Visit note: university outreach team, control engineering for schools

They take control lessons into schools and want a four-wheel inverted pendulum robot: a small tabletop cart that keeps a free-swinging rod upright by driving to and fro. They need about ten a year. The first pair is wanted for the coming round of school visits, and they expect to ask for changes after it.

What they need:
- It packs into a crate cell 200 x 200 mm and 300 mm high, rod hanging, and weighs no more than 2.5 kg.
- The rod can swing full turns, because lessons start with it hanging. If a pupil nudges it 10 degrees off upright, the cart recovers by itself.
- The rod's angle is read to half a degree. Pupils see it and change the control settings on the robot itself.
- Programs and logs go through USB-C, which the schools' laptops have, with the robot closed.
- Two hours of lessons on one charge, and charging without opening it.
- One switch stops everything at once.

It will be used indoors at 10 to 35 °C, on laminate school tables 1.2 m long. Pupils are not gentle. Someone will lean on the top with 150 N, push down with 100 N where the rod joins the robot, and pick it up by the tip of the rod, which we take as 25 N sideways.

They can pay 900 euro each, with no separate tooling charge.

Our side: we have filament and resin printers, a small mill and lathe, a laser cutter and an electronics bench. Outside we can buy sheet metal, castings, mouldings, grinding, coating and circuit boards, and the usual catalogue parts.

# The design

**What the rod asks of the cart**

I start with the rod, because it sets the drive. To hold a rod that leans 10°, the cart must accelerate at g·tan 10° = 1.7 m/s². At my estimate of 2.0 kg that is 3.5 N, and bringing the rod back takes more. A uniform rod about 100 mm long falls with a time constant of √(2L/3g), about 80 ms, so the sensor and bridges must be quick and the pivot almost free of friction.

I put the pivot over the middle of the cart and the rod's tip 98 mm from it. The sweep is then 196 mm long and stays within the crate's 200 mm. A longer rod would fall more slowly but reach beyond that if it swung level in the crate. The brief packs it hanging, so this is my choice and not a need.

**Grip, and not throwing itself over**

The wheels are 67.5 mm across on a 108 mm wheelbase. I estimate the centre of mass at 85 mm above the table. An axle lifts at m·g·54/85, which is 12.5 N at 2.0 kg and 14 N if the prints come out heavy and the total is nearer 2.3 kg.

Driving only one axle would be cheaper. But the cart pushes both ways, and in one direction the driven axle is the one that unloads. With rubber friction of 0.8, that axle gives only 0.8 × 9.8/(1 + 0.8 × 85/108) = 4.8 N, little more than the 3.5 N needed just to hold 10°. So I drive all four wheels.

The motors are bought 12 V gearmotors with a 40:1 gearbox: 300 rpm, 0.4 N m rated, 4 A stall. That gives π × 67.5 mm × 5/s = 1.06 m/s. At rated torque they would ask for 4 × 0.4/0.03375 = 47 N. The tyres can pass about 16 N, enough to lift an axle, so the current needs a limit. I set it to 0.4 A a motor, which is 0.1 N m a wheel and 12 N in all. The lighter axle slips before that, which leaves about 8.4 N, or 4.2 m/s². That matches a lean of 23°.

A straight gearmotor with encoder is some 70 mm long. Two of them end to end, plus the 40 mm from gearbox face to tyre edge on each side, make 220 mm, too wide for the crate. I take the L-shaped type, whose motor sits beside the output shaft on a flat gearbox. Opposite pairs fit under the floor and the cart is 179 mm wide.

Each motor hangs on a bent bracket of 2 mm aluminium with four M3 screws up into the floor. A brass coupling carries the 12 mm wheel hexagon on the 6 mm D shaft.

A hand can tip the cart too. With 150 N on the lid's last 17 mm, the wheels alone would let it go over. So a printed skid crosses each end under the floor, 2 mm clear of the table. Feet straight below the floor, 74 mm from the middle, would let the cart lean 6° before they touched. The push would then be 23 mm past them, and the cart would tip all the same. The skids slant outward and touch at 86 mm, still within the length over the tyres. There the cart leans 3.7° and the push comes 3.6 mm past them. A skid then takes 135 N, which at the free end of its bar, 22 mm from the leg, makes 15 MPa. PLA bears that.

**Two hours, in a low box**

Four motors at 0.4 A and the logic draw about 2 A. Four 32700 lithium iron phosphate cells give 12.8 V and 6 Ah, so 3 h. The 26650 size, at some 3.3 Ah, would stop after 1.6 h. I choose this chemistry because it tolerates abuse better than other lithium cells, and this goes to schools.

Stacking the cells two on two would raise everything above them by 33 mm, and with it the centre of mass. In one row they are 130.3 mm long, or 131.5 with the thickest cells. Four posts stand 132 mm apart around them; with 9 mm posts and 3 mm walls, that makes the body 156 mm long.

Above the pack a screwed-down cage presses it into its cradle through two foam pads and carries the 116 x 62 mm circuit board. The board holds a Raspberry Pi Pico, a 3.3 V converter and a bridge module for each motor, good for 1.9 A against the motor's rated 1.6 A. One shared bridge for two motors would need twice that. A bridge loses 0.4 W at 1.6 A and only about 0.03 W at 0.4 A, so the bridges alone call for no vents.

The pack's lead runs through a 7.5 A fuse to a rocker switch in the far wall. The switch cuts drives and logic together. Motors that are braking at that moment still feed the rail, so a suppressor diode sits on the board. The charge socket joins ahead of the switch, and a short lead brings the Pico's USB out as USB-C.

**A pivot that 10 N mm can turn**

The rod is 6 mm stainless bar, 20 g, and its weight makes only about 10 N mm when it is level. A potentiometer would add drag and has a dead gap in each turn. I use a magnet on the shaft's end and a 12-bit sensor facing it: 360/4096 = 0.09° a step, with nothing touching. The two 626 bearings have seals that don't rub.

The bearings stand in two uprights on the lid, pressed onto the shaft against circlips and sliding in their seats with 0.4 mm end float, so nothing preloads them. The rod hangs outside the near upright on a printed elbow, where it can turn fully. It passes 9.7 mm in front of the screen's glass, and its tip stays 65 mm above the tyres.

The 100 N push at the elbow's outer face, 39 mm from the near bearing, loads that bearing with 141 N against a static rating of about 900 N. The shaft sees about 265 MPa at its cross hole. Soft stainless yields near 240 MPa, so the shaft is 42CrMo4 at 30 HRC. Pulled by the tip, the rod bends at 25 N × 76 mm over 21.2 mm³ = 90 MPa at the elbow's mouth. At its own cross hole half that moment meets at least 6.2 mm³, so at most 153 MPa, which 303 stainless bears.

**Ten a year, and changes expected**

Even a modest 5,000 euro mould would add 500 euro to each of the first ten units, against a price of 900. So body, lid, cage, skids and small fittings are printed in PLA with brass inserts, and a change costs a new print. Printing asks for 45° feet under overhangs and pockets narrow enough to bridge. The bearing seats are reamed in line afterwards, because a print alone won't align them. The 4 inch touchscreen, sensor, motors and wheels are bought.

**Building and opening it**

Inserts go in first. Then the motors are screwed under the floor, with their leads up through slots at both ends, and after them the two skids. The panel parts follow, then the pack, finished on the bench, and the cage, board, plugs and screen. The shaft slides into the lid from the far side with both bearings on it. The sensor's lead runs down inside the far upright, with enough slack to lift the lid and unplug it. The wheels go on last.

Four screws open the lid. A peg on the body holds the near edge of a lid turned the wrong way 7 mm up, where its screws don't reach. To change the pack, unplug the leads, cut the four cable ties on the cage, undo four more screws and lift the cage out by its pillars.

**Check against the brief**

- Crate: met, 175.5 x 179 x 255.5 mm with the rod hanging.
- Mass: to be tested. I estimate 2.0 kg, or 2.3 with dense prints, skids included. Printed solid throughout, it would pass 2.5 kg.
- Full turns: met. Swinging the rod up is the controller's work and to be tested.
- Recovery from 10°: force is there; to be tested. Gear drag and rotor inertia take an unknown share, and the limit may be raised until just short of an axle lifting.
- Half a degree: 0.09° resolution; accuracy to be tested after setting the offset.
- Display and settings on the robot, USB-C and charging while closed: the touchscreen and both sockets are reached from outside. The software for angle, settings and logs isn't shown here and has to be tested on them.
- Two hours: met by calculation, 3 h at 2 A.
- One stop: the switch cuts all drives at once, though a laptop on the USB socket keeps the controller on. There are no brakes, so the wheels coast; how far is to be tested.
- 150 N on top: at the lid's ends the skids keep the cart from tipping, as 150 N × 3.6 mm can't turn it over them against 19.6 N × 80 mm. Their 2 mm gap has to be tried out, because skids that drag would cost the wheels grip; with 2.5 mm they would still hold. At the lid's edge beside one wheel, just short of tipping onto a skid, that wheel carries about 142 N and its bracket sees some 176 MPa. The sheet, 5052-H32, typically yields at 193 MPa but is guaranteed only to about 160, so the bracket isn't shown to hold. Before release it must go from 2 to 3 mm, which brings the stress to 78 MPa, with longer motor screws. The wheels overhang on the gearboxes' own bushes, which have no rating I know; to be tested.
- 100 N at the joint: shaft and bearings bear it; the same bushes are to be tested.
- 25 N at the tip: met, at most 153 MPa in the rod and under 10 MPa in the elbow.
- 1.2 m table: missed as long as nothing keeps the cart on it. The wheel encoders let the cart hold its place; to be tested. Nothing senses the edge, so a bad setting can drive 2 kg off the table and onto someone's feet. A fence clamped round the table top must keep the cart on it, also while it coasts after the switch; its height and hold have to be tested with the pack fresh off its 14.6 V charger, at up to 1.06 × 14.6/12 = 1.3 m/s, and it's one more thing to carry. This fence isn't in the model that follows, and the first pair can't go to a school without it.
- 900 euro: not costed. Printing and catalogue motors, modules and wheels serve it, but parts, outside work and bench hours have to be added up before we agree to the price.
- 10 to 35 °C: not shown. At 35 °C the PLA has some 15 °C left, and what motors, screen and converter use of that has to be measured with the box closed.

PLA softens not far above 50 °C, so the robot mustn't be left in a hot car. The gearboxes are unsealed and want a clean table.

design.py (build123d, millimetres) builds the pieces and their assembly, and ends with product, the parts list, where each made piece names the folder of its shop programs. Its other words: bodies: what moves as one, the first standing still; joins: how the copies of a body hold; joints: a tree, each at 0 in the pose drawn; holds_by: the pair that keeps a setting, or hand, or load; rolls: how it runs on the floor; cables: drawn only; order: each copy with the way it comes from, and how far; show: about six seconds of the product at work; along: threaded on before the wire is fixed; in_place: wound, tied or threaded where it sits; yearly: how many are made in a year; spec: the ratings, loads, sizes and flows of such a product; drives: what moves each axis. Part 1 of 2:

FILE: design.py
"""Four-wheel inverted pendulum robot: a printed cart that keeps a free-swinging rod upright by driving to and fro."""

import math

from build123d import *


# ---- Main sizes. x is the travel direction; the screen side (-y) is "near", +x is "front"
TYRE_D, TYRE_W = 67.5, 26
WHEELBASE, TRACK = 108, 153
BODY_L, BODY_W, BODY_H, BODY_R = 156, 116, 104, 4
BODY_Z = 58  # underside above the table
LID_H = 19
PIVOT_H = 50  # above the lid
AXLE_Z = TYRE_D / 2
LID_Z = BODY_Z + BODY_H
PIVOT_Z = LID_Z + LID_H + PIVOT_H
CORNERS = [(-1, -1), (1, -1), (-1, 1), (1, 1)]  # rear near, front near, rear far, front far

# ---- Fasteners
M3_CLEAR, M2_CLEAR = 3.4, 2.4
M3_SEAT, M2_SEAT = 4, 3  # heat-set inserts, as melted in
DEEP_INSERT, LONG_INSERT, SHORT_INSERT = 8, 6, 3
SEAT_EXTRA = 1.6  # room under an insert
HEAD_BORE = 6  # for an ISO 4762 M3 head
EDGE = 0.4  # bed chamfers and lead-ins
PLAY = 0.3  # a side, where a print holds another piece loosely

# ---- Body
WALL, FLOOR = 3, 4
LID_SCREW_X, LID_SCREW_Y = 69.5, 48
CORNER_POST, CORNER_POST_H = (15, 17), 16
SPIGOT_D, SPIGOT_H = 4, 1.4  # cones on the corner posts that centre the lid
KEY_AT, KEY_D, KEY_H = (0, -49), 8, 7  # a peg that holds a turned lid too high for its screws
BULKHEAD, BULKHEAD_L, BULKHEAD_H = 18, 114, 66  # the thick wall behind the screen
HEADER_SLOT = (6, 42)
CRADLE_Y, CRADLE_W, CRADLE_H = 23.5, 6, 18  # two saddles for the pack
INSERT_BLOCK = (36, 20)  # where the saddles widen over the brackets
CAGE_SCREW_X, CAGE_SCREW_Y = 70, 32
LEDGE, LEDGE_H = (9, 12), 48  # four posts that carry the cage; the longest pack passes between them
LEAD_SLOT_X, LEAD_SLOT = 70.2, (8.6, 24)  # ways for the motor leads and their plugs
PANEL_Z = 86  # height of the controls in the far wall
SWITCH_X, FUSE_X, JACK_X, USB_X = 42, -2, -31, -52
FUSE_BOX, FUSE_STUB_D, FUSE_STUB_L, FUSE_STUB_Z = (22, 11, 30), 4, 4, 4  # in-line holder for a mini blade fuse
HOLSTER_WALL, HOLSTER_H = 1.6, 14  # its pocket on the far wall, which the lid shuts
FUSE_Y, FUSE_Z = BODY_W / 2 - WALL - PLAY - FUSE_BOX[1] / 2, BODY_H - 1 - FUSE_BOX[2]
SWITCH_CUT, SWITCH_PANEL = (13, 19.4), 2  # cut-out of a 21 x 15 rocker switch
PANEL_HOLE, PANEL_FLATS = 12.4, 11.4  # for the M12 necks, with two flats, of the charge and USB sockets

# ---- Lid and uprights
UPRIGHT_W, UPRIGHT_T, UPRIGHT_EDGE = 49, 18, 1.2
WINDOW_W, WINDOW_H, WINDOW_R = 15, 24, 1.5
LID_POCKETS, LID_POCKET_W, LID_RIB = 13, 10, 1.6  # so narrow that the printer bridges them without support
LID_SCREW_SEAT = 6  # height of the counterbores' floor
BEARING_BORE, BEARING_D, BEARING_W = 6, 19, 6  # 626-2RZ, oiled: its seals don't touch, so the rod swings freely
BEARING_SEAT = BEARING_D + 0.03  # sliding fit: the bearings are tight on the shaft only
BEARING_Y = 44  # inner faces of the bearings
BEARING_RELIEF = 15  # shoulders touch the outer rings only
SEAT_RUNOUT = 1.2  # undercut at the shoulder, in which the reamer ends
END_FLOAT = 0.4  # between the far bearing and its stop, so that nothing preloads the pair
SHAFT_PASS = 8
DUCT, DUCT_X, DUCT_Y = (8, 14), 13.5, 49  # way down the far upright for the sensor lead; its plug can turn in it
DUCT_DROP = 10  # its mouth has the same section, and begins this far below the pivot

# ---- Pendulum
SHAFT_D, SHAFT_NEAR, SHAFT_FAR = 6, -77, 55
GROOVE_D, GROOVE_W, CLIP_T = 5.7, 0.8, 0.7  # circlip DIN 471 6 x 0.7
CLIP_B, CLIP_LUG, CLIP_LUG_W, CLIP_GAP, CLIP_EYE = 1.3, 2.7, 2.4, 1.5, 1.2
GROOVE_Y = BEARING_Y - 0.1 - GROOVE_W / 2
ELBOW_AF, ELBOW_L, ELBOW_LEG, ELBOW_GAP = 13, 27, 22, 1
ELBOW_BORE = 6.1  # drilled after printing
ELBOW_Y = -BODY_W / 2 - ELBOW_GAP - ELBOW_L  # outer face
SHAFT_SCREW_Y, SHAFT_SCREW_ANGLE = -66, -30  # cross screw on the barrel's lower front facet
ROD_SCREW_DROP, ROD_SCREW_ANGLE = 14.5, 150  # cross screw on the leg's inner rear facet
ROD_D, ROD_TOP, ROD_REACH, ROD_TIP_R = 6, 7, 98, 0.8
ROD_SOCKET = ELBOW_LEG - ROD_TOP + 0.5
ROD_L = ROD_REACH - ROD_TOP
ROD_Y = ELBOW_Y + ELBOW_AF / 2
END_CHAMFER = 0.5

# ---- Angle sensor, on the far end of the shaft
MAGNET_D, MAGNET_H = 6, 2.5
HOLDER_D, HOLDER_L, HOLDER_BORE, HOLDER_SOCKET = 9.6, 7.6, 6.2, 3.6
HOLDER_WEB = 1.6  # keeps the steel shaft from shunting the magnet, which lies 1.4 from the chip
MOUNT_W, MOUNT_DROP, MOUNT_T, MOUNT_SCREW_X = 35, 24, 4, 14.5
MOUNT_NOTCH, MOUNT_NOTCH_X = (16.5, 7), 7.25  # for the lead
SENSOR_SIDE, SENSOR_HOLES = 23, 16  # AS5600 module
SHROUD_WALL, SHROUD_H, SHROUD_PLAY = 1.2, 13.6, 0.2
BEAD, BEAD_L = 0.6, 10  # two beads in the shroud click 0.4 deep into the mount
LIP_W, LIP_OUT, LIP_T = 12, 2.5, 2.4  # a fingertip peels the shroud off by this lip

# ---- Screen: 4 inch SPI module
SCREEN_L, SCREEN_H, SCREEN_HOLES = 108, 61, (102, 55)
SCREEN_Z = 64.5  # its middle above the body's underside
SCREEN_GAP = 3
PANEL_L, FRAME_T, GLASS_T = 95, 3.2, 1
HEADER_X, SCREEN_WAYS = 51.3, 14
PCB, PITCH, PIN, HEADER_H = 1.6, 2.54, 0.64, 2.5

# ---- Gearmotor, type 520 L, 40:1. Origin on the output axis at the gearbox's face, z outward, x toward the can
MOTOR_Y = 49.5
GEARBOX_L, GEARBOX_H, GEARBOX_T, GEARBOX_R, GEARBOX_X = 60, 30, 12, 7, 17.5
GEAR_PLATE_T = 3
MOTOR_SCREWS = [(x, y) for x in (-7, 42) for y in (-11.5, 11.5)]
CAN_D, CAN_L, CAN_X = 33, 23, 31
BOSS_D, BOSS_H = 10, 4
AXLE_D, AXLE_FLAT, AXLE_L, AXLE_FLAT_L = 5.98, 5.5, 16, 10  # 6 h7 D shaft
ENCODER_Z = -GEARBOX_T - CAN_L - 1 - PCB  # back of the encoder board
POTTING, POTTING_X = (6, 14, 5), 11.5  # its six leads are soldered on and potted

# ---- Motor bracket, in the gearmotor's coordinates
SHEET, BEND_R = 2, 2
BRACKET_X0, BRACKET_X1, BRACKET_DROP, BRACKET_R = -13, 48.5, 15, 8
BRACKET_TOP = BODY_Z - AXLE_Z
OVAL, OVAL_AT = (13.5, 11), (36.7, 1.5)
BOSS_HOLE = 10.3
FLANGE_L, FLANGE_R = 37, 3
FLANGE_SCREWS = [(x, depth) for x in (-7, 10) for depth in (20.5, 31.5)]

# ---- Skids, one across each end of the floor: a cart that is leant on comes to rest on them
SKID_EDGE, SKID_T, SKID_REACH, SKID_GAP = 68, 4, 87, 2  # from beside the brackets to just within the tyres' length; clear of the table
SKID_LEG, SKID_LEG_X, SKID_LEG_Y, SKID_BAR_H = (6, 20), 76, 26, 14
SKID_SCREW_X, SKID_SCREW_Y = 71.5, (20, 32)

# ---- Wheel. Origin in the tyre's middle, z outward
RIM_D, RIM_BED, RIM_BORE, RIM_LIP = 48.5, 45, 42, 1.5
SPOKES, SPOKE_W, SPOKE_DEPTH = 13, 2.5, 3.5
HUB_D, HUB_FACE, HUB_WEB, HUB_SOCKET, HUB_RECESS = 16.5, 5, 3, 6, 8.5
SHOULDER_R, TYRE_WALL = 7, 2.5
TREADS, TREAD_DEPTH, TREAD_GAP, TREAD_STEP = 40, 0.9, 1.2, 2.6
TREAD_HALF, TREAD_SHOULDER = 7, 4  # half the wavy middle band, and each row of shoulder blocks

# ---- Hex coupling
HEX_AF, COUPLING_L, COUPLING_LAND = 12, 21, 11.6
COUPLING_BORE, COUPLING_DEPTH, COUPLING_PILOT = 6, 11.5, 5.8
SET_SCREW_D, SET_SCREW_L, SET_SCREW_Z = 3, 4, 5
COUPLING_Z = TRACK / 2 - MOTOR_Y - COUPLING_L  # from the gearbox's face

# ---- Battery
CELL_D, CELL_L, CELL_PITCH, CELL_Z = 32.2, 70.5, 32.6, 26.2  # 32700 cells
CELL_D_MAX = 32.5  # the cradle takes a row of four such cells
CELL_XS = [CELL_PITCH * (k - 1.5) for k in range(4)]
POLE_D, RING_BORE, RING_D, RING_T = 16, 17, 32, 0.3  # a fish paper ring parts each strip from the can round the plus pole
SEPARATOR = (CELL_PITCH - CELL_D, 56, 8)  # bonds each cell to the next
STRIP_W, STRIP_T, TAB_L, TAB_ANGLE = 10, 0.3, 25, 45  # the tabs end between two cells, where their leads are soldered
BMS, BMS_PARTS_H, TAPE, TAPE_T = (56, 40), 2.3, (44, 38), 1  # the protection board lies on the middle cells
COVER_T, COVER_HOLE, COVER_HOLE_X = 0.5, 3, 20.5
SLEEVE_T, SLEEVE_GRIP = 0.15, 0.02
PACK_L = CELL_L + 2 * (STRIP_T + COVER_T)
PACK_LEAD_Z = CELL_D / 2 + TAPE_T + PCB / 2  # above the cells' axes
PACK_TOP = CELL_D / 2 + TAPE_T + PCB + BMS_PARTS_H
PACK_RUN = CELL_XS[3] - BMS[0] / 2
PACK_SLOPE = math.atan2(PACK_TOP, PACK_RUN) - math.asin(CELL_D / 2 / math.hypot(PACK_RUN, PACK_TOP))  # of the sleeve, from the board down to an outer cell
PAD, PAD_R, PAD_T, PAD_X = (14, 60), 2, 8, 57  # squeezed by a third over the outer cells

# ---- Cage
DECK_L, DECK_W, DECK_T = 149.4, 78, 4
PILLAR, PILLAR_H, PILLAR_X = (8, 7), 28, 58
PILLAR_Y = (DECK_W - PILLAR[1]) / 2
BOARD_BOSS_D, BOARD_BOSS_H = 6.4, 5
SWITCH_NOTCH, DECK_WINDOW = (8, 4), (80, 40)
DECK_RIB, DECK_RIB_H = 2.4, 6
TIE_X, TIE_Y, TIE_D, TIE_Z, TIE_POST_H = 69.6, 11.6, 8, 3, 7  # each motor's leads are tied to a post
LEAD_NOTCH_W = 22
DECK_Z = BODY_Z + LEDGE_H

# ---- Carrier board, in the middle of the deck: power along its far side, logic along its near side
CARRIER, CARRIER_HOLES, CARRIER_HOLE_D = (116, 62), (108, 54), 2.2
CARRIER_Z = DECK_Z + DECK_T + BOARD_BOSS_H
PICO, PICO_ROWS, PICO_AT = (21, 51), 7 * PITCH, (14, -10)  # Raspberry Pi Pico, its USB socket toward the rear
USB_SHELL, USB_GRIP, USB_DEPTH = (6.85, 1.8, 6.5), (10, 6, 20), 4  # slim micro-B plug, over which the M12 x 1 panel nut passes, and how deep it sits
USB_MOUTH, USB_Z = PICO[1] / 2 + 1.3, HEADER_H + 2.4  # the controller's socket
DRIVER_SIDE, DRIVER_WAYS, DRIVER_ROWS = 15.2, 6, 5 * PITCH  # one H-bridge module a motor, on two rows of pins
DRIVER_XS, DRIVER_Y = (-29, 29, -46, 46), 10.5  # in the order of CORNERS
POWER_ROW_Y, PANEL_SOCKET_X = 25, 12  # each motor's socket stands behind its driver
STEP_DOWN_AT = (-36, -25)
TERMINAL_AT, TERMINAL_PITCH = (-10, 24), 5  # the pack's XT30 socket
XT_BODY, XT_NOSE, XT_SOCKET_H, XT_PLUG_H = (10.2, 5.2), (9, 4, 6), 10.7, 16.7
VH_PITCH, VH_POST, VH_W, VH_OFFSET, VH_BASE, VH_WALL_H, VH_H = 3.96, 1.14, 6.8, 1.4, 3.2, 9.4, 16.5  # JST VH plugs and sockets
SCREEN_SOCKET_AT, SENSOR_SOCKET_AT = (21, -25.5), (-11, -25.5)
ENCODER_SOCKETS_AT = [(x, y) for y in (-17, -4) for x in (-53, 53)]  # in the order of CORNERS
PH_PITCH, PH_W, PH_H, PH_FLOOR, PH_OFFSET, PLUG_H = 2, 4.5, 6, 1.5, 0.55, 8  # JST PH plugs and sockets
PLUG_GRIP = 0.04  # a plug's friction fit
SENSOR_WAYS, ENCODER_WAYS, MOTOR_WAYS, PANEL_WAYS = 5, 4, 2, 4

UP = (Align.CENTER, Align.CENTER, Align.MIN)
DOWN = (Align.CENTER, Align.CENTER, Align.MAX)


def four(x, y, *z):
    return [(sx * x, sy * y, *z) for sx, sy in CORNERS]


def row(count, pitch):
    return [pitch * (k - (count - 1) / 2) for k in range(count)]


LID_SCREWS = four(LID_SCREW_X, LID_SCREW_Y)
CORNER_POSTS = four((BODY_L - CORNER_POST[0]) / 2, (BODY_W - CORNER_POST[1]) / 2)
SPIGOTS = four(BODY_L / 2 - BODY_R, BODY_W / 2 - BODY_R)
UPRIGHTS = [(0, y) for y in row(2, BODY_W - UPRIGHT_T)]
CAGE_SCREWS = four(CAGE_SCREW_X, CAGE_SCREW_Y)
SCREEN_SCREWS = four(SCREEN_HOLES[0] / 2, SCREEN_HOLES[1] / 2)
SENSOR_SCREWS = four(SENSOR_HOLES / 2, SENSOR_HOLES / 2)
MOUNT_SCREWS = [(-MOUNT_SCREW_X, 0), (MOUNT_SCREW_X, 0)]
CARRIER_SCREWS = [(x, y) for x in row(3, CARRIER_HOLES[0] / 2) for y in row(2, CARRIER_HOLES[1])]
FLOOR_SCREWS = [(sx * (WHEELBASE / 2 - x), sy * (MOTOR_Y - depth)) for sx, sy in CORNERS for x, depth in FLANGE_SCREWS]
SKID_SCREWS = [(sx * SKID_SCREW_X, sy * y) for sx, sy in CORNERS for y in SKID_SCREW_Y]
PICO_PINS = [(x, y) for x in row(2, PICO_ROWS) for y in row(20, PITCH)]
DRIVER_PINS = [(-side * x, side * DRIVER_ROWS / 2) for side in (-1, 1) for x in row(DRIVER_WAYS, PITCH)]  # from pin 1, anticlockwise


# ======== Printed pieces


def make_body():
    with BuildPart() as body:
        with BuildSketch():
            RectangleRounded(BODY_L, BODY_W, BODY_R)
        extrude(amount=BODY_H)
        chamfer(body.edges().filter_by(Plane.XY), EDGE)
        with BuildSketch(Plane.XY.offset(FLOOR)) as room:
            Rectangle(BODY_L - 2 * WALL, BODY_W - 2 * WALL)
            with Locations(*CORNER_POSTS):
                Rectangle(*CORNER_POST, mode=Mode.SUBTRACT)
            fillet(room.vertices(), 2)
        extrude(amount=BODY_H, mode=Mode.SUBTRACT)
        # The corner posts end in 45 degree feet
        end, foot, post = BODY_L / 2 - WALL, CORNER_POST[0] - WALL, BODY_H - CORNER_POST_H
        with BuildSketch(Plane.XZ):
            Polygon((-end, FLOOR), (end, FLOOR), (end, post - foot), (end - foot, post), (foot - end, post), (-end, post - foot), align=None)
        extrude(amount=BODY_W / 2 - WALL, both=True, mode=Mode.SUBTRACT)
        # Bulkhead, with a 45 degree foot, and on it the lid's key
        near, low, high = -BODY_W / 2, SCREEN_Z - BULKHEAD_H / 2, SCREEN_Z + BULKHEAD_H / 2
        with BuildSketch(Plane.YZ):
            Polygon((near + WALL, low - BULKHEAD + WALL), (near + BULKHEAD, low), (near + BULKHEAD, high), (near + WALL, high), align=None)
        extrude(amount=BULKHEAD_L / 2, both=True)
        with Locations((*KEY_AT, high)):
            Cylinder(KEY_D / 2, BODY_H + KEY_H - high, align=UP)
        chamfer(body.edges().group_by(Axis.Z)[-1], 1)
        # Cradle for the pack; the brackets' inserts lie in it
        with Locations((0, -CRADLE_Y, FLOOR), (0, CRADLE_Y, FLOOR)):
            Box(BODY_L - 2 * WALL, CRADLE_W, CRADLE_H - FLOOR, align=UP)
        with Locations(*four(BODY_L / 2 - WALL - INSERT_BLOCK[0] / 2, CRADLE_Y, FLOOR)):
            Box(*INSERT_BLOCK, CRADLE_H - FLOOR, align=UP)
        with BuildSketch(Plane.XZ.shift_origin((0, 0, CELL_Z))):
            SlotCenterToCenter(3 * CELL_PITCH + 4 * (CELL_D_MAX - CELL_D), CELL_D + 2 * SLEEVE_T)
        extrude(amount=PACK_L / 2, both=True, mode=Mode.SUBTRACT)
        with Locations(*[(0, y, FLOOR) for y in row(2, PACK_L + 2 * PLAY + WALL)]):  # end stops
            Box(4 * CELL_PITCH - 2, WALL, CRADLE_H - FLOOR, align=UP)
        # Posts for the cage
        with Locations(*four(BODY_L / 2 - WALL - LEDGE[0] / 2, CAGE_SCREW_Y, FLOOR)):
            Box(*LEDGE, LEDGE_H - FLOOR, align=UP)
        with Locations(*[(x, y, LEDGE_H) for x, y in CAGE_SCREWS]):
            Hole(M3_SEAT / 2, LONG_INSERT + SEAT_EXTRA)
        # The lid's spigots and inserts
        with Locations(*[(x, y, BODY_H) for x, y in SPIGOTS]):
            Cone(SPIGOT_D / 2, SPIGOT_D / 2 - SPIGOT_H, SPIGOT_H, align=UP)
        with Locations(*[(x, y, BODY_H) for x, y in LID_SCREWS]):
            Hole(M3_SEAT / 2, LONG_INSERT + SEAT_EXTRA)
        # Floor: lead slots, and insert holes that run through so that no support stays in them; those under the cage's posts end in a 4 mm bridge
        with Locations(*FLOOR_SCREWS, *SKID_SCREWS):
            Cylinder(M3_SEAT / 2, CRADLE_H, align=UP, mode=Mode.SUBTRACT)
        with BuildSketch():
            with Locations((-LEAD_SLOT_X, 0), (LEAD_SLOT_X, 0)):
                RectangleRounded(*LEAD_SLOT, 1.5)
        extrude(amount=FLOOR, mode=Mode.SUBTRACT)
        chamfer([e for e in body.edges().group_by(Axis.Z)[0] if abs(abs(e.center().X) - LEAD_SLOT_X) < LEAD_SLOT[0] / 2 + 0.1 and abs(e.center().Y) < LEAD_SLOT[1] / 2 + 0.1], 2 * EDGE)
        # Screen: inserts, and the slot for its plug
        screen_face = Plane((0, near, SCREEN_Z), (1, 0, 0), (0, -1, 0))
        with BuildSketch(screen_face):
            with Locations(*SCREEN_SCREWS):
                Circle(M3_SEAT / 2)
        extrude(amount=-LONG_INSERT - SEAT_EXTRA, mode=Mode.SUBTRACT)
        with BuildSketch(screen_face) as slot:
            with Locations((HEADER_X - 0.4, 0)):
                Rectangle(*HEADER_SLOT)
            chamfer(slot.vertices(), 2.4)
        extrude(amount=-BULKHEAD, mode=Mode.SUBTRACT)
        # Far wall: switch, charge socket and USB socket
        with BuildSketch(Plane((0, BODY_W / 2, PANEL_Z), (1, 0, 0), (0, -1, 0))):
            with Locations((JACK_X, 0), (USB_X, 0)):
                Circle(PANEL_HOLE / 2)
            Rectangle(BODY_L, PANEL_FLATS, mode=Mode.INTERSECT)
            with Locations((SWITCH_X, 0)):
                Rectangle(*SWITCH_CUT)
        extrude(amount=WALL, mode=Mode.SUBTRACT)
        with BuildSketch(Plane((SWITCH_X, BODY_W / 2 - SWITCH_PANEL, PANEL_Z), (1, 0, 0), (0, -1, 0))):
            Rectangle(SWITCH_CUT[0] + 2, SWITCH_CUT[1] + 4)
        extrude(amount=WALL - SWITCH_PANEL, taper=-45, mode=Mode.SUBTRACT)
        # Holster for the fuse holder, on a 45 degree foot, with a slot for each lead
        length, width = FUSE_BOX[0] + 2 * PLAY, FUSE_BOX[1] + 2 * PLAY
        back, out, sole = BODY_W / 2 - WALL, width + HOLSTER_WALL, FUSE_Z - HOLSTER_WALL
        with BuildSketch(Plane.YZ.offset(FUSE_X)):
            Polygon((back, sole - out), (back, FUSE_Z + HOLSTER_H), (back - out, FUSE_Z + HOLSTER_H), (back - out, sole), align=None)
        extrude(amount=length / 2 + HOLSTER_WALL, both=True)
        with Locations((FUSE_X, FUSE_Y, FUSE_Z)):
            Box(length, width, HOLSTER_H, align=UP, mode=Mode.SUBTRACT)
            Box(length + 2 * HOLSTER_WALL, FUSE_STUB_D + 2 * PLAY, HOLSTER_H, align=UP, mode=Mode.SUBTRACT)
    return body.part


def arch(width, drop):
    """A half round about the origin on a straight foot."""
    with BuildSketch() as outline:
        Circle(width / 2)
        Rectangle(width, drop, align=(Align.CENTER, Align.MAX))
    return outline.sketch


def make_lid():
    pivot = LID_H + PIVOT_H
    outline = arch(UPRIGHT_W, PIVOT_H)
    with BuildPart() as upright:
        with BuildSketch(Plane.XZ.shift_origin((0, 0, pivot))):
            add(outline)
            with Locations((0, -PIVOT_H)):
                RectangleRounded(WINDOW_W, 2 * WINDOW_H, WINDOW_R, mode=Mode.SUBTRACT)
        extrude(amount=UPRIGHT_T / 2, both=True)
        rim = [e for e in upright.edges().filter_by(Plane.XZ) if abs(e.center().Y) > 1 and e.center().Z > LID_H + 1 and (e.center().Z > pivot or abs(e.center().X) > WINDOW_W)]
        fillet(rim, UPRIGHT_EDGE)
    with BuildPart() as lid:
        with BuildSketch():
            RectangleRounded(BODY_L, BODY_W, BODY_R)
        extrude(amount=LID_H)
        chamfer(lid.edges().group_by(Axis.Z)[0], EDGE)
        with Locations(*UPRIGHTS):
            add(upright.part)
        # Ribbed underside, solid under the uprights and the screws
        with BuildSketch():
            for x in row(LID_POCKETS, LID_POCKET_W + LID_RIB):
                short = abs(x) < (UPRIGHT_W + LID_POCKET_W) / 2 or abs(x) > BODY_L / 2 - CORNER_POST[0]
                with Locations((x, 0)):
                    RectangleRounded(LID_POCKET_W, BODY_W - 2 * (UPRIGHT_T if short else WALL), 2)
        extrude(amount=LID_H - WALL, mode=Mode.SUBTRACT)
        # Socket for the body's key, with a 45 degree roof
        with Locations(KEY_AT):
            Cylinder(KEY_D / 2 + EDGE, KEY_H, align=UP, mode=Mode.SUBTRACT)
            with Locations((0, 0, KEY_H)):
                Cone(KEY_D / 2 + EDGE, EDGE, KEY_D / 2, align=UP, mode=Mode.SUBTRACT)
        # Corner screws, and the cones that sit on the body's spigots
        with Locations(*[(x, y, LID_H) for x, y in LID_SCREWS]):
            CounterBoreHole(M3_CLEAR / 2, HEAD_BORE / 2, LID_H - LID_SCREW_SEAT, LID_H)
        with Locations(*SPIGOTS):
            Cone(SPIGOT_D / 2 + PLAY, PLAY, SPIGOT_D / 2, align=UP, mode=Mode.SUBTRACT)
        # Bearing seats for 626, in line: the shaft slides in with both bearings through the far upright, to a shoulder in the near one
        seat, far, inner, shoulder = BEARING_SEAT / 2, BODY_W / 2, BODY_W / 2 - UPRIGHT_T, -BEARING_Y - BEARING_W
        with BuildSketch(Plane.XY.offset(pivot)):
            Polygon((0, -far), (SHAFT_PASS / 2, -far), (SHAFT_PASS / 2, shoulder - 1), (BEARING_RELIEF / 2, shoulder - 1), (BEARING_RELIEF / 2, shoulder),
                    (seat + PLAY, shoulder), (seat + PLAY, shoulder + SEAT_RUNOUT - PLAY), (seat, shoulder + SEAT_RUNOUT),
                    (seat, -inner - EDGE), (seat + EDGE, -inner), (seat, -inner + EDGE), (seat, far - EDGE), (seat + EDGE, far), (0, far), align=None)
        revolve(axis=Axis((0, 0, pivot), (0, 1, 0)), mode=Mode.SUBTRACT)
        # Inserts for the sensor mount, and the duct for its lead
        far_face = Plane((0, far, pivot), (1, 0, 0), (0, -1, 0))
        with BuildSketch(far_face):
            with Locations(*MOUNT_SCREWS):
                Circle(M3_SEAT / 2)
        extrude(amount=LONG_INSERT + SEAT_EXTRA, mode=Mode.SUBTRACT)
        with BuildSketch(far_face):
            with Locations((DUCT_X, -DUCT_DROP)):
                Rectangle(*DUCT, align=(Align.CENTER, Align.MAX))
        extrude(amount=far - DUCT_Y, mode=Mode.SUBTRACT)
        with Locations((DUCT_X, DUCT_Y)):
            Box(*DUCT, pivot - DUCT_DROP, align=UP, mode=Mode.SUBTRACT)
    return lid.part


def make_cage():
    with BuildPart() as cage:
        with BuildSketch():
            RectangleRounded(DECK_L, DECK_W, 2)
            with Locations((-DECK_L / 2, 0), (DECK_L / 2, 0)):  # motor leads
                RectangleRounded(2 * LEAD_SLOT[0], LEAD_NOTCH_W, 1.5, mode=Mode.SUBTRACT)
            with Locations((SWITCH_X, DECK_W / 2)):  # lifts out past the switch's tabs
                RectangleRounded(*SWITCH_NOTCH, 1, mode=Mode.SUBTRACT)
            RectangleRounded(*DECK_WINDOW, 4, mode=Mode.SUBTRACT)  # air for the pack
        extrude(amount=DECK_T)
        chamfer(cage.edges().group_by(Axis.Z)[0], EDGE)
        with Locations(*[(x, y, DECK_T) for x, y in CAGE_SCREWS]):
            CounterSinkHole(M3_CLEAR / 2, M3_CLEAR / 2 + PLAY, DECK_T, 90)
        # Ribs against the pads' push, and the posts for the cable ties
        with Locations((0, -PILLAR_Y, DECK_T), (0, PILLAR_Y, DECK_T)):
            Box(2 * PILLAR_X, DECK_RIB, DECK_RIB_H, align=UP)
        with BuildSketch(Plane.XY.offset(DECK_T)):
            with Locations(*four(TIE_X, TIE_Y)):
                Circle(TIE_D / 2)
            Rectangle(DECK_L, LEAD_NOTCH_W, mode=Mode.SUBTRACT)
        extrude(amount=TIE_POST_H)
        # Four pillars, clear of the screws, guard the boards' parts; the cage is lifted by them
        with BuildSketch(Plane.XY.offset(DECK_T)):
            with Locations(*four(PILLAR_X, PILLAR_Y)):
                RectangleRounded(*PILLAR, 2)
        extrude(amount=PILLAR_H)
        # Bosses for the carrier
        with Locations(*[(x, y, DECK_T) for x, y in CARRIER_SCREWS]):
            Cylinder(BOARD_BOSS_D / 2, BOARD_BOSS_H, align=UP)
        with Locations(*[(x, y, DECK_T + BOARD_BOSS_H) for x, y in CARRIER_SCREWS]):
            Hole(M2_SEAT / 2, SHORT_INSERT + SEAT_EXTRA)
    return cage.part


# The elbow's z runs along the shaft from its outer face, and its leg along +y
SHAFT_SCREW_WAY = (math.cos(math.radians(SHAFT_SCREW_ANGLE)), -math.sin(math.radians(SHAFT_SCREW_ANGLE)), 0)
ROD_SCREW_WAY = (math.cos(math.radians(ROD_SCREW_ANGLE)), 0, math.sin(math.radians(ROD_SCREW_ANGLE)))
SHAFT_SCREW_PLANE = Plane((0, 0, SHAFT_SCREW_Y - ELBOW_Y), z_dir=SHAFT_SCREW_WAY).offset(ELBOW_AF / 2)
ROD_SCREW_PLANE = Plane((0, ROD_SCREW_DROP, ELBOW_AF / 2), z_dir=ROD_SCREW_WAY).offset(ELBOW_AF / 2)


def make_elbow():
    leg_end = Plane((0, ELBOW_LEG, ELBOW_AF / 2), (1, 0, 0), (0, 1, 0))
    with BuildPart() as elbow:
        with BuildSketch():
            RegularPolygon(ELBOW_AF / 2, 6, major_radius=False)
        extrude(amount=ELBOW_L)
        with BuildSketch(leg_end):
            RegularPolygon(ELBOW_AF / 2, 6, major_radius=False)
        extrude(amount=-ELBOW_LEG)
        with Locations((0, 0, ELBOW_L)):
            CounterSinkHole(ELBOW_BORE / 2, ELBOW_BORE / 2 + EDGE, ELBOW_L, 90)
        with Locations(leg_end):
            CounterSinkHole(ELBOW_BORE / 2, ELBOW_BORE / 2 + EDGE, ROD_SOCKET, 90)
        with Locations(leg_end.offset(-ROD_SOCKET)):  # the drill's point
            Cone(0, ELBOW_BORE / 2, ELBOW_BORE / 2 / math.tan(math.radians(59)), align=DOWN, mode=Mode.SUBTRACT)
        with Locations(SHAFT_SCREW_PLANE, ROD_SCREW_PLANE):
            Hole(M3_CLEAR / 2, ELBOW_AF / 2)
    return elbow.part


def make_magnet_holder():
    with BuildPart() as holder:
        Cylinder(HOLDER_D / 2, HOLDER_L, align=UP)
        with Locations((0, 0, HOLDER_L)):
            Cylinder(HOLDER_BORE / 2, HOLDER_L - HOLDER_SOCKET - HOLDER_WEB, align=DOWN, mode=Mode.SUBTRACT)
        Cylinder(HOLDER_BORE / 2, HOLDER_SOCKET, align=UP, mode=Mode.SUBTRACT)
        chamfer([holder.edges().group_by(Axis.Z)[end].sort_by(SortBy.RADIUS)[0] for end in (0, -1)], EDGE)
    return holder.part


def make_sensor_mount():
    """z runs from the sensor's seat toward the far bearing, whose outer ring the spigot keeps in."""
    outline = arch(MOUNT_W, MOUNT_DROP)
    with BuildPart() as mount:
        with BuildSketch():
            add(outline)
            with Locations((MOUNT_NOTCH_X, -MOUNT_DROP)):  # the lead's way
                Rectangle(*MOUNT_NOTCH, align=(Align.CENTER, Align.MIN), mode=Mode.SUBTRACT)
        extrude(amount=MOUNT_T)
        chamfer(mount.edges().group_by(Axis.Z)[0], EDGE)
        Cylinder((BEARING_D - PLAY) / 2, MOUNT_T + BODY_W / 2 - BEARING_Y - BEARING_W - END_FLOAT, align=UP)
        chamfer(mount.edges().group_by(Axis.Z)[-1], EDGE)
        Hole(BEARING_RELIEF / 2)
        with Locations(*MOUNT_SCREWS):
            Hole(M3_CLEAR / 2)
        with Locations(*SENSOR_SCREWS):
            Cylinder(M2_SEAT / 2, MOUNT_T, align=UP, mode=Mode.SUBTRACT)
        with BuildSketch(Plane.XZ.offset(MOUNT_DROP / 2)):  # grooves for the shroud's beads
            with Locations(*[(x, MOUNT_T / 2) for x in row(2, MOUNT_W)]):
                RegularPolygon(BEAD, 4)
        extrude(amount=BEAD_L / 2 + 1, both=True, mode=Mode.SUBTRACT)
    return mount.part


def make_shroud():
    """Slips over the sensor mount and closes the far end of the pivot; z runs from its crown to its rim."""
    width, drop = MOUNT_W + 2 * SHROUD_PLAY, MOUNT_DROP + SHROUD_PLAY
    outside, inside = arch(width + 2 * SHROUD_WALL, drop + SHROUD_WALL), arch(width, drop)
    with BuildPart() as shroud:
        extrude(outside, amount=SHROUD_H)
        fillet(shroud.edges().filter_by(Axis.Z).group_by(Axis.Y)[0], SHROUD_WALL)
        chamfer(shroud.edges().group_by(Axis.Z)[0], 0.8)
        with BuildSketch():
            with Locations((0, width / 2 + SHROUD_WALL)):
                RectangleRounded(LIP_W, 2 * LIP_OUT, 2)
        extrude(amount=LIP_T)
        with BuildSketch(Plane.XY.offset(SHROUD_WALL)):
            add(inside)
        extrude(amount=SHROUD_H, mode=Mode.SUBTRACT)
        chamfer(shroud.faces().sort_by(Axis.Z)[-1].inner_wires()[0].edges(), PLAY)
        with BuildSketch(Plane.XZ.offset(MOUNT_DROP / 2)):
            with Locations(*[(x, SHROUD_H - MOUNT_T / 2 - SHROUD_PLAY) for x in row(2, width)]):
                RegularPolygon(BEAD, 4)
        extrude(amount=BEAD_L / 2, both=True)
    return shroud.part


def make_skid():
    """Foot under the floor's front end; z = 0 is the floor's underside. It is printed lying on its outer face."""
    drop, (thick, width) = BODY_Z - SKID_GAP, SKID_LEG
    with BuildPart() as skid:
        with BuildSketch(Plane.XZ) as section:
            Polygon((SKID_EDGE, -SKID_T), (SKID_LEG_X, -SKID_T), (SKID_REACH - thick, -drop), (SKID_REACH, -drop), (SKID_LEG_X + thick, 0), (SKID_EDGE, 0), align=None)
            fillet([*section.vertices().group_by(Axis.Y)[0], section.vertices().sort_by_distance((SKID_LEG_X, -SKID_T))[0]], 1)
        extrude(amount=BODY_W / 2, both=True)
        # Two legs stay above the bar; the motor leads pass between them
        with Locations(*[(0, y) for y in row(3, 2 * SKID_LEG_Y)]):
            Box(2 * SKID_REACH, 2 * SKID_LEG_Y - width, drop - SKID_BAR_H, align=DOWN, mode=Mode.SUBTRACT)
        with Locations(*[(x, y) for x, y in SKID_SCREWS if x > 0]):
            Hole(M3_CLEAR / 2, SKID_T)
    return skid.part


# ======== Metal pieces, foam and board


def make_right_bracket():
    inner, outer = BRACKET_TOP - SHEET, BRACKET_TOP
    with BuildPart() as bracket:
        with BuildSketch(Plane.YZ.offset(BRACKET_X0)) as section:
            Polygon((-BRACKET_DROP, 0), (inner, 0), (inner, -FLANGE_L), (outer, -FLANGE_L), (outer, SHEET), (-BRACKET_DROP, SHEET), align=None)
            fillet(section.vertices().sort_by_distance((inner, 0))[0], BEND_R)
            fillet(section.vertices().sort_by_distance((outer, SHEET))[0], BEND_R + SHEET)
        extrude(amount=BRACKET_X1 - BRACKET_X0)
        fillet(bracket.edges().filter_by(Axis.Z).group_by(Axis.Y)[0], BRACKET_R)
        fillet(bracket.edges().filter_by(Axis.Y).group_by(Axis.Z)[0], FLANGE_R)
        with BuildSketch():
            Circle(BOSS_HOLE / 2)
            with Locations(*MOTOR_SCREWS):
                Circle(M3_CLEAR / 2)
            with Locations(OVAL_AT):
                SlotOverall(*OVAL)
        extrude(amount=SHEET, mode=Mode.SUBTRACT)
        with Locations(*[(x, outer, -depth) for x, depth in FLANGE_SCREWS]):
            Cylinder(M3_CLEAR / 2, 2 * SHEET, rotation=(90, 0, 0), mode=Mode.SUBTRACT)
    return bracket.part


def make_left_bracket():
    right = make_right_bracket()
    with BuildPart() as bracket:
        mirror(right, Plane.XZ)
    return bracket.part


def make_coupling():
    """12 mm wheel hexagon on a 6 mm D shaft."""
    corner, pilot = HEX_AF / 2 / math.cos(math.radians(30)), COUPLING_PILOT / 2
    land = COUPLING_LAND / 2
    with BuildPart() as coupling:
        with BuildSketch(Plane.XZ):
            Polygon((COUPLING_BORE / 2 + EDGE, 0), (land, 0), (corner + 0.1, corner + 0.1 - land), (corner + 0.1, COUPLING_L - corner - 0.1 + land), (land, COUPLING_L), (1.7, COUPLING_L), (1.5, COUPLING_L - 0.2),
                    (1.5, COUPLING_DEPTH + 0.5 + (pilot - 1.5) / math.tan(math.radians(59))), (pilot, COUPLING_DEPTH + 0.5), (pilot, COUPLING_DEPTH),
                    (COUPLING_BORE / 2, COUPLING_DEPTH), (COUPLING_BORE / 2, EDGE), align=None)
        revolve(axis=Axis.Z)
        with BuildSketch():
            RegularPolygon(HEX_AF / 2, 6, major_radius=False)
        extrude(amount=COUPLING_L, mode=Mode.INTERSECT)
        with Locations(Plane((0, HEX_AF / 2, SET_SCREW_Z), z_dir=(0, 1, 0))):
            Hole(SET_SCREW_D / 2, HEX_AF / 2)
    return coupling.part


def make_pivot_shaft():
    """z runs as the robot's y. It is ground to 6 js5 for 626 bearings."""
    with BuildPart() as shaft:
        with Locations((0, 0, SHAFT_NEAR)):
            Cylinder(SHAFT_D / 2, SHAFT_FAR - SHAFT_NEAR, align=UP)
        chamfer(shaft.edges().filter_by(GeomType.CIRCLE), END_CHAMFER)
        with BuildSketch(Plane.XZ):
            with Locations((GROOVE_D / 2, -GROOVE_Y), (GROOVE_D / 2, GROOVE_Y)):
                Rectangle(SHAFT_D, GROOVE_W, align=(Align.MIN, Align.CENTER))
        revolve(axis=Axis.Z, mode=Mode.SUBTRACT)
        with Locations((0, 0, SHAFT_SCREW_Y)):  # tapped M3
            Cylinder(1.5, 2 * SHAFT_D, rotation=(0, 90, 0), mode=Mode.SUBTRACT)
    return shaft.part


def make_rod():
    with BuildPart() as rod:
        Cylinder(ROD_D / 2, ROD_L, align=DOWN)
        chamfer(rod.edges().sort_by(Axis.Z)[-1], END_CHAMFER)
        fillet(rod.edges().sort_by(Axis.Z)[0], ROD_TIP_R)
        with Locations((0, 0, ROD_TOP - ROD_SCREW_DROP)):  # tapped M3
            Cylinder(1.5, 2 * ROD_D, rotation=(0, 90, 0), mode=Mode.SUBTRACT)
    return rod.part


def make_cell_pad():
    with BuildPart() as pad:
        with BuildSketch():
            RectangleRounded(*PAD, PAD_R)
        extrude(amount=PAD_T)
    return pad.part


def pack_outline():
    """Four cells with the protection board on top, as the sleeve spans them."""
    r, x = CELL_D / 2, CELL_XS[3]
    tangent = (x + r * math.sin(PACK_SLOPE), r * math.cos(PACK_SLOPE))
    with BuildSketch() as outline:
        SlotCenterToCenter(2 * x, CELL_D)
        Polygon((x, 0), tangent, (BMS[0] / 2, PACK_TOP), (-BMS[0] / 2, PACK_TOP), (-tangent[0], tangent[1]), (-x, 0), align=None)
    return outline.sketch


def make_pack_cover():
    """Fish paper over the strips at each end of the pack, with holes for its two leads."""
    outline = pack_outline()
    with BuildPart() as cover:
        with BuildSketch():
            add(outline)
            with Locations((-COVER_HOLE_X, PACK_LEAD_Z), (COVER_HOLE_X, PACK_LEAD_Z)):
                Circle(COVER_HOLE / 2, mode=Mode.SUBTRACT)
        extrude(amount=COVER_T)
    return cover.part


PIN_HOLES = {
    1.0: [(PICO_AT[0] + y, PICO_AT[1] + x) for x, y in PICO_PINS] + [(at + x, DRIVER_Y + y) for at in DRIVER_XS for x, y in DRIVER_PINS] + [(STEP_DOWN_AT[0] + s, STEP_DOWN_AT[1]) for s in row(3, PITCH)],
    0.75: [(x + s, y) for (x, y), ways in ((SCREEN_SOCKET_AT, SCREEN_WAYS), (SENSOR_SOCKET_AT, SENSOR_WAYS)) for s in row(ways, PH_PITCH)] + [(x, y + s) for x, y in ENCODER_SOCKETS_AT for s in row(ENCODER_WAYS, PH_PITCH)],
    1.7: [(x + s, POWER_ROW_Y) for x in DRIVER_XS for s in row(MOTOR_WAYS, VH_PITCH)] + [(PANEL_SOCKET_X + s, POWER_ROW_Y) for s in row(PANEL_WAYS, VH_PITCH)],
    1.8: [(TERMINAL_AT[0], TERMINAL_AT[1] + s) for s in row(2, TERMINAL_PITCH)],
}


def make_carrier_board():
    with BuildPart() as board:
        with BuildSketch():
            Rectangle(*CARRIER)
            for d, places in [(CARRIER_HOLE_D, CARRIER_SCREWS), *PIN_HOLES.items()]:
                with Locations(*places):
                    Circle(d / 2, mode=Mode.SUBTRACT)
        extrude(amount=PCB)
    return board.part


# ======== Bought: gearmotor and wheel


def make_gearbox():
    with BuildPart() as gearbox:
        with BuildSketch():
            with Locations((GEARBOX_X, 0)):
                RectangleRounded(GEARBOX_L, GEARBOX_H, GEARBOX_R)
        extrude(amount=-GEARBOX_T)
        chamfer(gearbox.edges().group_by(Axis.Z)[0], 0.8)
        with BuildSketch():
            with Locations((GEARBOX_X, 0)):
                RectangleRounded(GEARBOX_L - 1.6, GEARBOX_H - 1.6, GEARBOX_R - 0.8)
        extrude(amount=-GEAR_PLATE_T, mode=Mode.SUBTRACT)
        with Locations(*MOTOR_SCREWS):
            Hole(M3_CLEAR / 2, GEAR_PLATE_T + 1.5)
        Hole(3.02, GEARBOX_T - 1.5)
    return gearbox.part


def make_gearbox_plate():
    with BuildPart() as plate:
        with BuildSketch():
            with Locations((GEARBOX_X, 0)):
                RectangleRounded(GEARBOX_L - 1.6, GEARBOX_H - 1.6, GEARBOX_R - 0.8)
        extrude(amount=-GEAR_PLATE_T)
        Cylinder(BOSS_D / 2, BOSS_H, align=UP)
        chamfer(plate.edges().group_by(Axis.Z)[-1], EDGE)
        Hole(3.02)
        with Locations(*MOTOR_SCREWS):
            Hole(1.5)
    return plate.part


def make_motor_can():
    with BuildPart() as can:
        with Locations((CAN_X, 0, -GEARBOX_T)):
            Cylinder(CAN_D / 2, CAN_L, align=DOWN)
        fillet(can.edges().filter_by(GeomType.CIRCLE), 1.2)
        with Locations((CAN_X, 0, -GEARBOX_T - CAN_L)):
            Cylinder(5, 1, align=DOWN)
    return can.part


def make_socket(ways, pins=True):
    """JST PH socket, standing on z = 0 with its pins along x."""
    length = PH_PITCH * ways + 1.9
    with BuildPart() as socket:
        with Locations((0, -PH_OFFSET, 0)):
            Box(length, PH_W, PH_H, align=UP)
        with Locations((0, -PH_OFFSET, PH_FLOOR)):
            Box(length - 1.2, PH_W - 1.2, PH_H, align=UP, mode=Mode.SUBTRACT)
        with Locations((0, PH_W / 2 - PH_OFFSET, PH_FLOOR)):  # key
            Box(length - 5, 2, PH_H, align=UP, mode=Mode.SUBTRACT)
        if pins:
            with GridLocations(PH_PITCH, 0, ways, 1):
                Box(0.5, 0.5, 3.4, align=DOWN)
    return socket.part


def make_plug(ways):
    """JST PH plug, where it sits in its socket."""
    length = PH_PITCH * ways + 1.9
    with BuildPart() as plug:
        with Locations((0, -PH_OFFSET, PH_FLOOR)):
            Box(length - 1.2, PH_W - 1.2 + PLUG_GRIP, PLUG_H - PH_FLOOR, align=UP)
        with Locations((0, PH_W / 2 - PH_OFFSET - 0.5, PH_FLOOR)):  # key
            Box(length - 5, 1, PLUG_H - PH_FLOOR, align=UP)
        with Locations((0, -PH_OFFSET, PLUG_H)):
            Box(length, PH_W, 1, align=DOWN)
    return plug.part


def make_vh_socket(ways):
    """JST VH socket, standing on z = 0 with its posts along x; the wall on its +y side keys the plug."""
    length = VH_PITCH * ways - 0.1
    with BuildPart() as socket:
        with Locations((0, -VH_OFFSET, 0)):
            Box(length, VH_W, VH_BASE, align=UP)
        with Locations((0, VH_W / 2 - VH_OFFSET, 0)):
            Box(length - 2.4, 1.7, VH_WALL_H, align=(Align.CENTER, Align.MIN, Align.MIN))
        with Locations(*[(x, 0, -3.7) for x in row(ways, VH_PITCH)]):
            Box(VH_POST, VH_POST, 14.6, align=UP)
    return socket.part


def make_vh_plug(ways):
    """JST VH plug, where it sits on its socket."""
    back = VH_W / 2 - VH_OFFSET
    with BuildPart() as plug:
        with Locations((0, -VH_OFFSET, VH_BASE)):
            Box(VH_PITCH * ways - 0.1, VH_W, VH_H - VH_BASE, align=UP)
        with BuildSketch(Plane.YZ):  # its latch lies over the socket's wall
            Polygon((back, VH_WALL_H + 2), (back + 1.9, VH_WALL_H + 2), (back + 1.9, 6), (back + 3, 6), (back + 3, VH_H), (back + 1.9, VH_H), (back + 1.9, VH_WALL_H + 3.5), (back, VH_WALL_H + 3.5), align=None)
        extrude(amount=2, both=True)
        with Locations(*[(x, 0, VH_BASE) for x in row(ways, VH_PITCH)]):
            Box(VH_POST - PLUG_GRIP, VH_POST, 8.5, align=UP, mode=Mode.SUBTRACT)
    return plug.part


def make_motor_encoder():
    with BuildPart() as encoder:
        with Locations((CAN_X, 0, ENCODER_Z)):
            Cylinder(CAN_D / 2 - 0.3, PCB, align=UP)
            Cylinder(7, 4, align=DOWN)  # magnet disc
            with PolarLocations(9.5, 2, -45, 180):  # Hall sensors
                Box(1.6, 4, 4, align=DOWN)
        with Locations((CAN_X - POTTING_X, 0, ENCODER_Z)):
            Box(*POTTING, align=DOWN)
    return encoder.part


def make_motor_shaft():
    with BuildPart() as shaft:
        with Locations((0, 0, AXLE_L)):
            Cylinder(AXLE_D / 2, AXLE_L + GEARBOX_T - 1.6, align=DOWN)
        chamfer(shaft.edges().sort_by(Axis.Z)[-1], END_CHAMFER)
        with Locations((3 - AXLE_FLAT, 0, AXLE_L)):
            Box(2, AXLE_D, AXLE_FLAT_L, align=(Align.MAX, Align.CENTER, Align.MAX), mode=Mode.SUBTRACT)
    return shaft.part


def make_rim():
    half, lip, bed, bore, hub = TYRE_W / 2, RIM_D / 2, RIM_BED / 2, RIM_BORE / 2, HUB_D / 2
    with BuildPart() as spoke:
        with BuildSketch(Plane.XZ):
            with BuildLine():
                root, knee, tip = Vector(hub - 0.5, HUB_FACE - 0.8), Vector(hub + 6, half - 3.6), Vector(bore + 0.5, half - 1.2)
                deep = Vector(0, SPOKE_DEPTH)
                ThreePointArc(root, knee, tip)
                ThreePointArc(root - deep * 1.5, knee - deep * 1.2, tip - deep)
                Line(root, root - deep * 1.5)
                Line(tip, tip - deep)
            make_face()
        extrude(amount=SPOKE_W / 2, both=True)
    with BuildPart() as rim:
        with BuildSketch(Plane.XZ) as barrel:
            Polygon((bore, -half), (lip, -half), (lip, RIM_LIP - half), (bed, RIM_LIP - half), (bed, half - RIM_LIP), (lip, half - RIM_LIP), (lip, half), (bore, half), align=None)
            fillet(barrel.vertices().group_by(Axis.Y)[-1], 0.7)
        revolve(axis=Axis.Z)
        with Locations((0, 0, HUB_FACE)):
            Cylinder(hub, HUB_FACE + HUB_SOCKET, align=DOWN)
        with PolarLocations(0, SPOKES):
            add(spoke.part)
        with Locations((0, 0, HUB_FACE)):
            CounterBoreHole(M3_CLEAR / 2, HUB_RECESS / 2, HUB_FACE - HUB_WEB)
        with BuildSketch():  # 12 mm wheel hexagon
            RegularPolygon(HEX_AF / 2 + 0.04, 6, major_radius=False)
        extrude(amount=-HUB_SOCKET, mode=Mode.SUBTRACT)
    return rim.part


def tyre_section(inset):
    """The tyre's outline, sunk by inset, from the rim's bed outward."""
    with BuildSketch() as section:
        with Locations((RIM_BED / 2, 0)):
            Rectangle((TYRE_D - RIM_BED) / 2 - inset, TYRE_W - 2 * inset, align=(Align.MIN, Align.CENTER))
        fillet(section.vertices().group_by(Axis.X)[-1], SHOULDER_R - inset)
    return section.sketch


def make_tyre():
    outside, carcass, air = tyre_section(0), tyre_section(TREAD_DEPTH), tyre_section(TYRE_WALL + TREAD_DEPTH)
    half, gap, step = TYRE_W / 2, TREAD_GAP / 2, TREAD_STEP
    wave = [(-step, -TREAD_HALF), (-step, -3.4), (0, -1.6), (0, 1.6), (step, 3.4), (step, TREAD_HALF)]
    with BuildPart() as grooves:
        with BuildSketch(Plane.YZ.offset(TYRE_D / 2 - 4)):
            Polygon(*[(t + gap, z) for t, z in wave], *[(t - gap, z) for t, z in reversed(wave)], align=None)
            for side in (-1, 1):
                with Locations((0, side * (TREAD_HALF + TREAD_SHOULDER / 2))):
                    Rectangle(TREAD_GAP, TREAD_SHOULDER)
                with Locations((side * step, side * (TREAD_HALF + TREAD_SHOULDER - 1.2))):
                    Rectangle(gap, 2.4)
        extrude(amount=5)
    with BuildPart() as tyre:
        with BuildSketch(Plane.XZ):
            add(outside)
            with Locations((TYRE_D / 2, -TREAD_HALF), (TYRE_D / 2, TREAD_HALF)):
                Rectangle(4, TREAD_GAP * 0.8, mode=Mode.SUBTRACT)
        revolve(axis=Axis.Z)
        with PolarLocations(0, TREADS):
            add(grooves.part, mode=Mode.SUBTRACT)
        with BuildSketch(Plane.XZ):
            add(carcass)
        revolve(axis=Axis.Z)
        with BuildSketch(Plane.XZ):
            add(air)
            with Locations((RIM_BED / 2, -half), (RIM_BED / 2, half)):  # seats for the rim's lips
                Rectangle(RIM_D - RIM_BED, 2 * RIM_LIP)
        revolve(axis=Axis.Z, mode=Mode.SUBTRACT)
    return tyre.part


# ======== Bought: screen, sensor, modules and battery


def make_screen_board():
    with BuildPart() as board:
        with BuildSketch():
            RectangleRounded(SCREEN_L, SCREEN_H, 1)
            with Locations(*SCREEN_SCREWS):
                Circle(1.6, mode=Mode.SUBTRACT)
            with Locations(*[(HEADER_X, y) for y in row(SCREEN_WAYS, PITCH)]):
                Rectangle(PIN, PIN, mode=Mode.SUBTRACT)
        extrude(amount=PCB)
    return board.part


def make_screen_frame():
    with BuildPart() as frame:
        Box(PANEL_L, SCREEN_H, FRAME_T + GLASS_T - 0.2, align=UP)
        with Locations((0, 0, FRAME_T)):
            Box(PANEL_L - 1, SCREEN_H - 1, GLASS_T, align=UP, mode=Mode.SUBTRACT)
    return frame.part


def make_screen_glass():
    with BuildPart() as glass:
        Box(PANEL_L - 1, SCREEN_H - 1, GLASS_T, align=UP)
    return glass.part


SCREEN_PINS = [(0, y) for y in row(SCREEN_WAYS, PITCH)[:-1]]  # the card slot's pin is clipped off, and keys the plug
SCREEN_PLUG_L = 14


def make_screen_header():
    with BuildPart() as header:
        Box(PITCH, SCREEN_WAYS * PITCH, HEADER_H, align=DOWN)
        with Locations(*[(0, y, PCB) for y in row(SCREEN_WAYS, PITCH)]):
            Box(PIN, PIN, PCB, align=DOWN)
            Cone(0.9, 0.35, 1.3, align=UP)  # solder joints
        with Locations(*SCREEN_PINS):
            Box(PIN, PIN, HEADER_H + 6, align=DOWN)
    return header.part


def make_screen_plug():
    with BuildPart() as plug:
        Box(PITCH, SCREEN_WAYS * PITCH, SCREEN_PLUG_L, align=DOWN)
        with Locations(*SCREEN_PINS):
            Box(PIN - PLUG_GRIP, PIN, 6.5, align=DOWN, mode=Mode.SUBTRACT)
    return plug.part


SENSOR_SOCKET = Plane((0, PH_H - SENSOR_SIDE / 2 + 0.5, -PCB - PH_W / 2 - PH_OFFSET), (-1, 0, 0), (0, -1, 0))

def make_angle_sensor():
    """The chip faces +z; the board's front lies on z = 0."""
    socket = make_socket(SENSOR_WAYS, pins=False)
    with BuildPart() as sensor:
        with BuildSketch():
            RectangleRounded(SENSOR_SIDE, SENSOR_SIDE, 2)
            with Locations(*SENSOR_SCREWS):
                Circle(M2_CLEAR / 2, mode=Mode.SUBTRACT)
        extrude(amount=-PCB)
        Box(3.9, 4.9, 1.5, align=UP)
        with Locations((0, -4.5, 0), (0, 4.5, 0)):
            Box(2, 1.2, 0.8, align=UP)
        with Locations(SENSOR_SOCKET):
            add(socket)
    return sensor.part


def make_controller():
    top = HEADER_H + 1
    with BuildPart() as pico:
        with BuildSketch(Plane.XY.offset(HEADER_H)):
            Rectangle(*PICO)
            with Locations(*four(5.7, 23.5)):
                Circle(1.05, mode=Mode.SUBTRACT)
        extrude(amount=1)
        with GridLocations(PICO_ROWS, 0, 2, 1):
            Box(PITCH, 20 * PITCH, HEADER_H, align=UP)
        with Locations(*[(x, y, top + 1) for x, y in PICO_PINS]):
            Box(PIN, PIN, top + 4, align=DOWN)
        with Locations((0, 0, top)):  # RP2040
            Box(7, 7, 0.9, align=UP)
        with Locations((-3.3, 13, top)):  # boot button
            Box(3.2, 4.2, 2.4, align=UP)
        with Locations((0, USB_MOUTH, USB_Z)):  # micro-B socket
            Box(7.6, 5.6, 2.8, align=(Align.CENTER, Align.MAX, Align.CENTER))
            Box(USB_SHELL[0], 2 * USB_DEPTH, USB_SHELL[1] - PLUG_GRIP, mode=Mode.SUBTRACT)
    return pico.part


def make_usb_plug():
    """Micro-B plug; its tip is z = 0, and its lead leaves toward +z."""
    with BuildPart() as plug:
        with BuildSketch(Plane.XY.offset(USB_SHELL[2])):
            RectangleRounded(*USB_GRIP[:2], 2.1)
        extrude(amount=USB_GRIP[2])
        fillet(plug.edges().group_by(Axis.Z)[-1], 1.2)
        Box(*USB_SHELL, align=UP)
    return plug.part


def make_driver():
    """H-bridge module; the origin lies under its middle, and its pins are soldered at both ends."""
    top = HEADER_H + PCB
    with BuildPart() as driver:
        with Locations((0, 0, HEADER_H)):
            Box(DRIVER_SIDE, DRIVER_SIDE, PCB, align=UP)
        with GridLocations(0, DRIVER_ROWS, 1, 2):
            Box(DRIVER_SIDE, HEADER_H, HEADER_H, align=UP)
        with Locations(*[(x, y, top + 1) for x, y in DRIVER_PINS]):
            Box(PIN, PIN, top + 4, align=DOWN)
        with Locations((0, 0, top)):  # DRV8256E between its capacitors
            Box(4, 4, 1, align=UP)
            with GridLocations(9, 0, 2, 1):
                Box(1.6, 3.2, 1.6, align=UP)
    return driver.part


def make_step_down():
    with BuildPart() as module:
        with Locations((0, 2.25, 0)):
            Box(11.6, 8.5, 10.4, align=UP)
        with GridLocations(PITCH, 0, 3, 1):
            Box(0.7, 0.3, 4, align=DOWN)
    return module.part


def xt_outline(length, width):
    """An XT30 shell's section; the two cut corners at the minus end, +x, key it."""
    with BuildSketch() as outline:
        Rectangle(length, width)
        chamfer(outline.vertices().group_by(Axis.X)[-1], width / 4)
    return outline.sketch


def make_terminal():
    """Upright XT30 socket for the pack's plug."""
    shell, mouth = xt_outline(*XT_BODY), xt_outline(XT_NOSE[0], XT_NOSE[1] - PLUG_GRIP)
    with BuildPart() as terminal:
        extrude(shell, amount=XT_SOCKET_H)
        with BuildSketch(Plane.XY.offset(XT_SOCKET_H)):
            add(mouth)
        extrude(amount=-XT_NOSE[2], mode=Mode.SUBTRACT)
        with GridLocations(TERMINAL_PITCH, 0, 2, 1):
            Cylinder(0.8, 3, align=DOWN)
    return terminal.part


def make_power_plug():
    """XT30 plug with shrouded contacts, where it sits in its socket."""
    shell, nose = xt_outline(*XT_BODY), xt_outline(*XT_NOSE[:2])
    with BuildPart() as plug:
        with BuildSketch(Plane.XY.offset(XT_SOCKET_H)):
            add(shell)
        extrude(amount=XT_PLUG_H - XT_SOCKET_H)
        with BuildSketch(Plane.XY.offset(XT_SOCKET_H)):
            add(nose)
        extrude(amount=-XT_NOSE[2])
    return plug.part


def make_cell():
    """The plus pole, toward +z, stands out of the can by a ring's thickness."""
    shoulder = CELL_L / 2 - RING_T
    with BuildPart() as cell:
        with Locations((0, 0, shoulder)):
            Cylinder(CELL_D / 2, CELL_L - RING_T, align=DOWN)
        fillet(cell.edges().filter_by(GeomType.CIRCLE), 1)
        with Locations((0, 0, shoulder)):  # the gasket lies sunk round the pole
            Cylinder(12, 1, align=DOWN, mode=Mode.SUBTRACT)
        Cylinder(POLE_D / 2, CELL_L / 2, align=UP)
    return cell.part


def make_separator():
    with BuildPart() as separator:
        Box(*SEPARATOR)
    return separator.part


def make_pack_sleeve():
    """Heat-shrink tube, as shrunk onto the pack."""
    outline = pack_outline()
    with BuildPart() as sleeve:
        with BuildSketch():
            add(outline)
            offset(amount=SLEEVE_T, kind=Kind.INTERSECTION)
        extrude(amount=PACK_L / 2, both=True)
        with BuildSketch():
            add(outline)
            offset(amount=-SLEEVE_GRIP, kind=Kind.INTERSECTION)
        extrude(amount=PACK_L / 2, both=True, mode=Mode.SUBTRACT)
    return sleeve.part


def make_strip(length):
    with BuildPart() as strip:
        Box(length, STRIP_W, STRIP_T, align=UP)
    return strip.part


def make_thermistor():
    with BuildPart() as bead:
        Box(2.4, 6, 2.4, align=UP)
        fillet(bead.edges().filter_by(Axis.Z), 0.8)
    return bead.part


def make_protection_board():
    with BuildPart() as board:
        with BuildSketch():
            RectangleRounded(*BMS, 1.5)
        extrude(amount=PCB)
        with Locations((0, 8, PCB)):
            with GridLocations(11, 9, 5, 2):  # switching MOSFETs
                Box(6.5, 6.2, BMS_PARTS_H, align=UP)
        with Locations((0, -9, PCB)):
            with GridLocations(8, 0, 4, 1):  # one guard chip a cell
                Box(3, 2.9, 1.1, align=UP)
    return board.part


def make_tape():
    with BuildPart() as tape:
        Box(*TAPE, TAPE_T, align=UP)
    return tape.part


# ======== Bought: panel parts. The panel's front is z = 0

SWITCH_DEPTH, SWITCH_TAB_L, SWITCH_TABS, SWITCH_TILT = 12.5, 7.5, (0, 7), 10
NECK_D, NECK_FLATS, NECK_L, TAG_L, NUT_H = 12, 11, 14, 4.5, 4.3
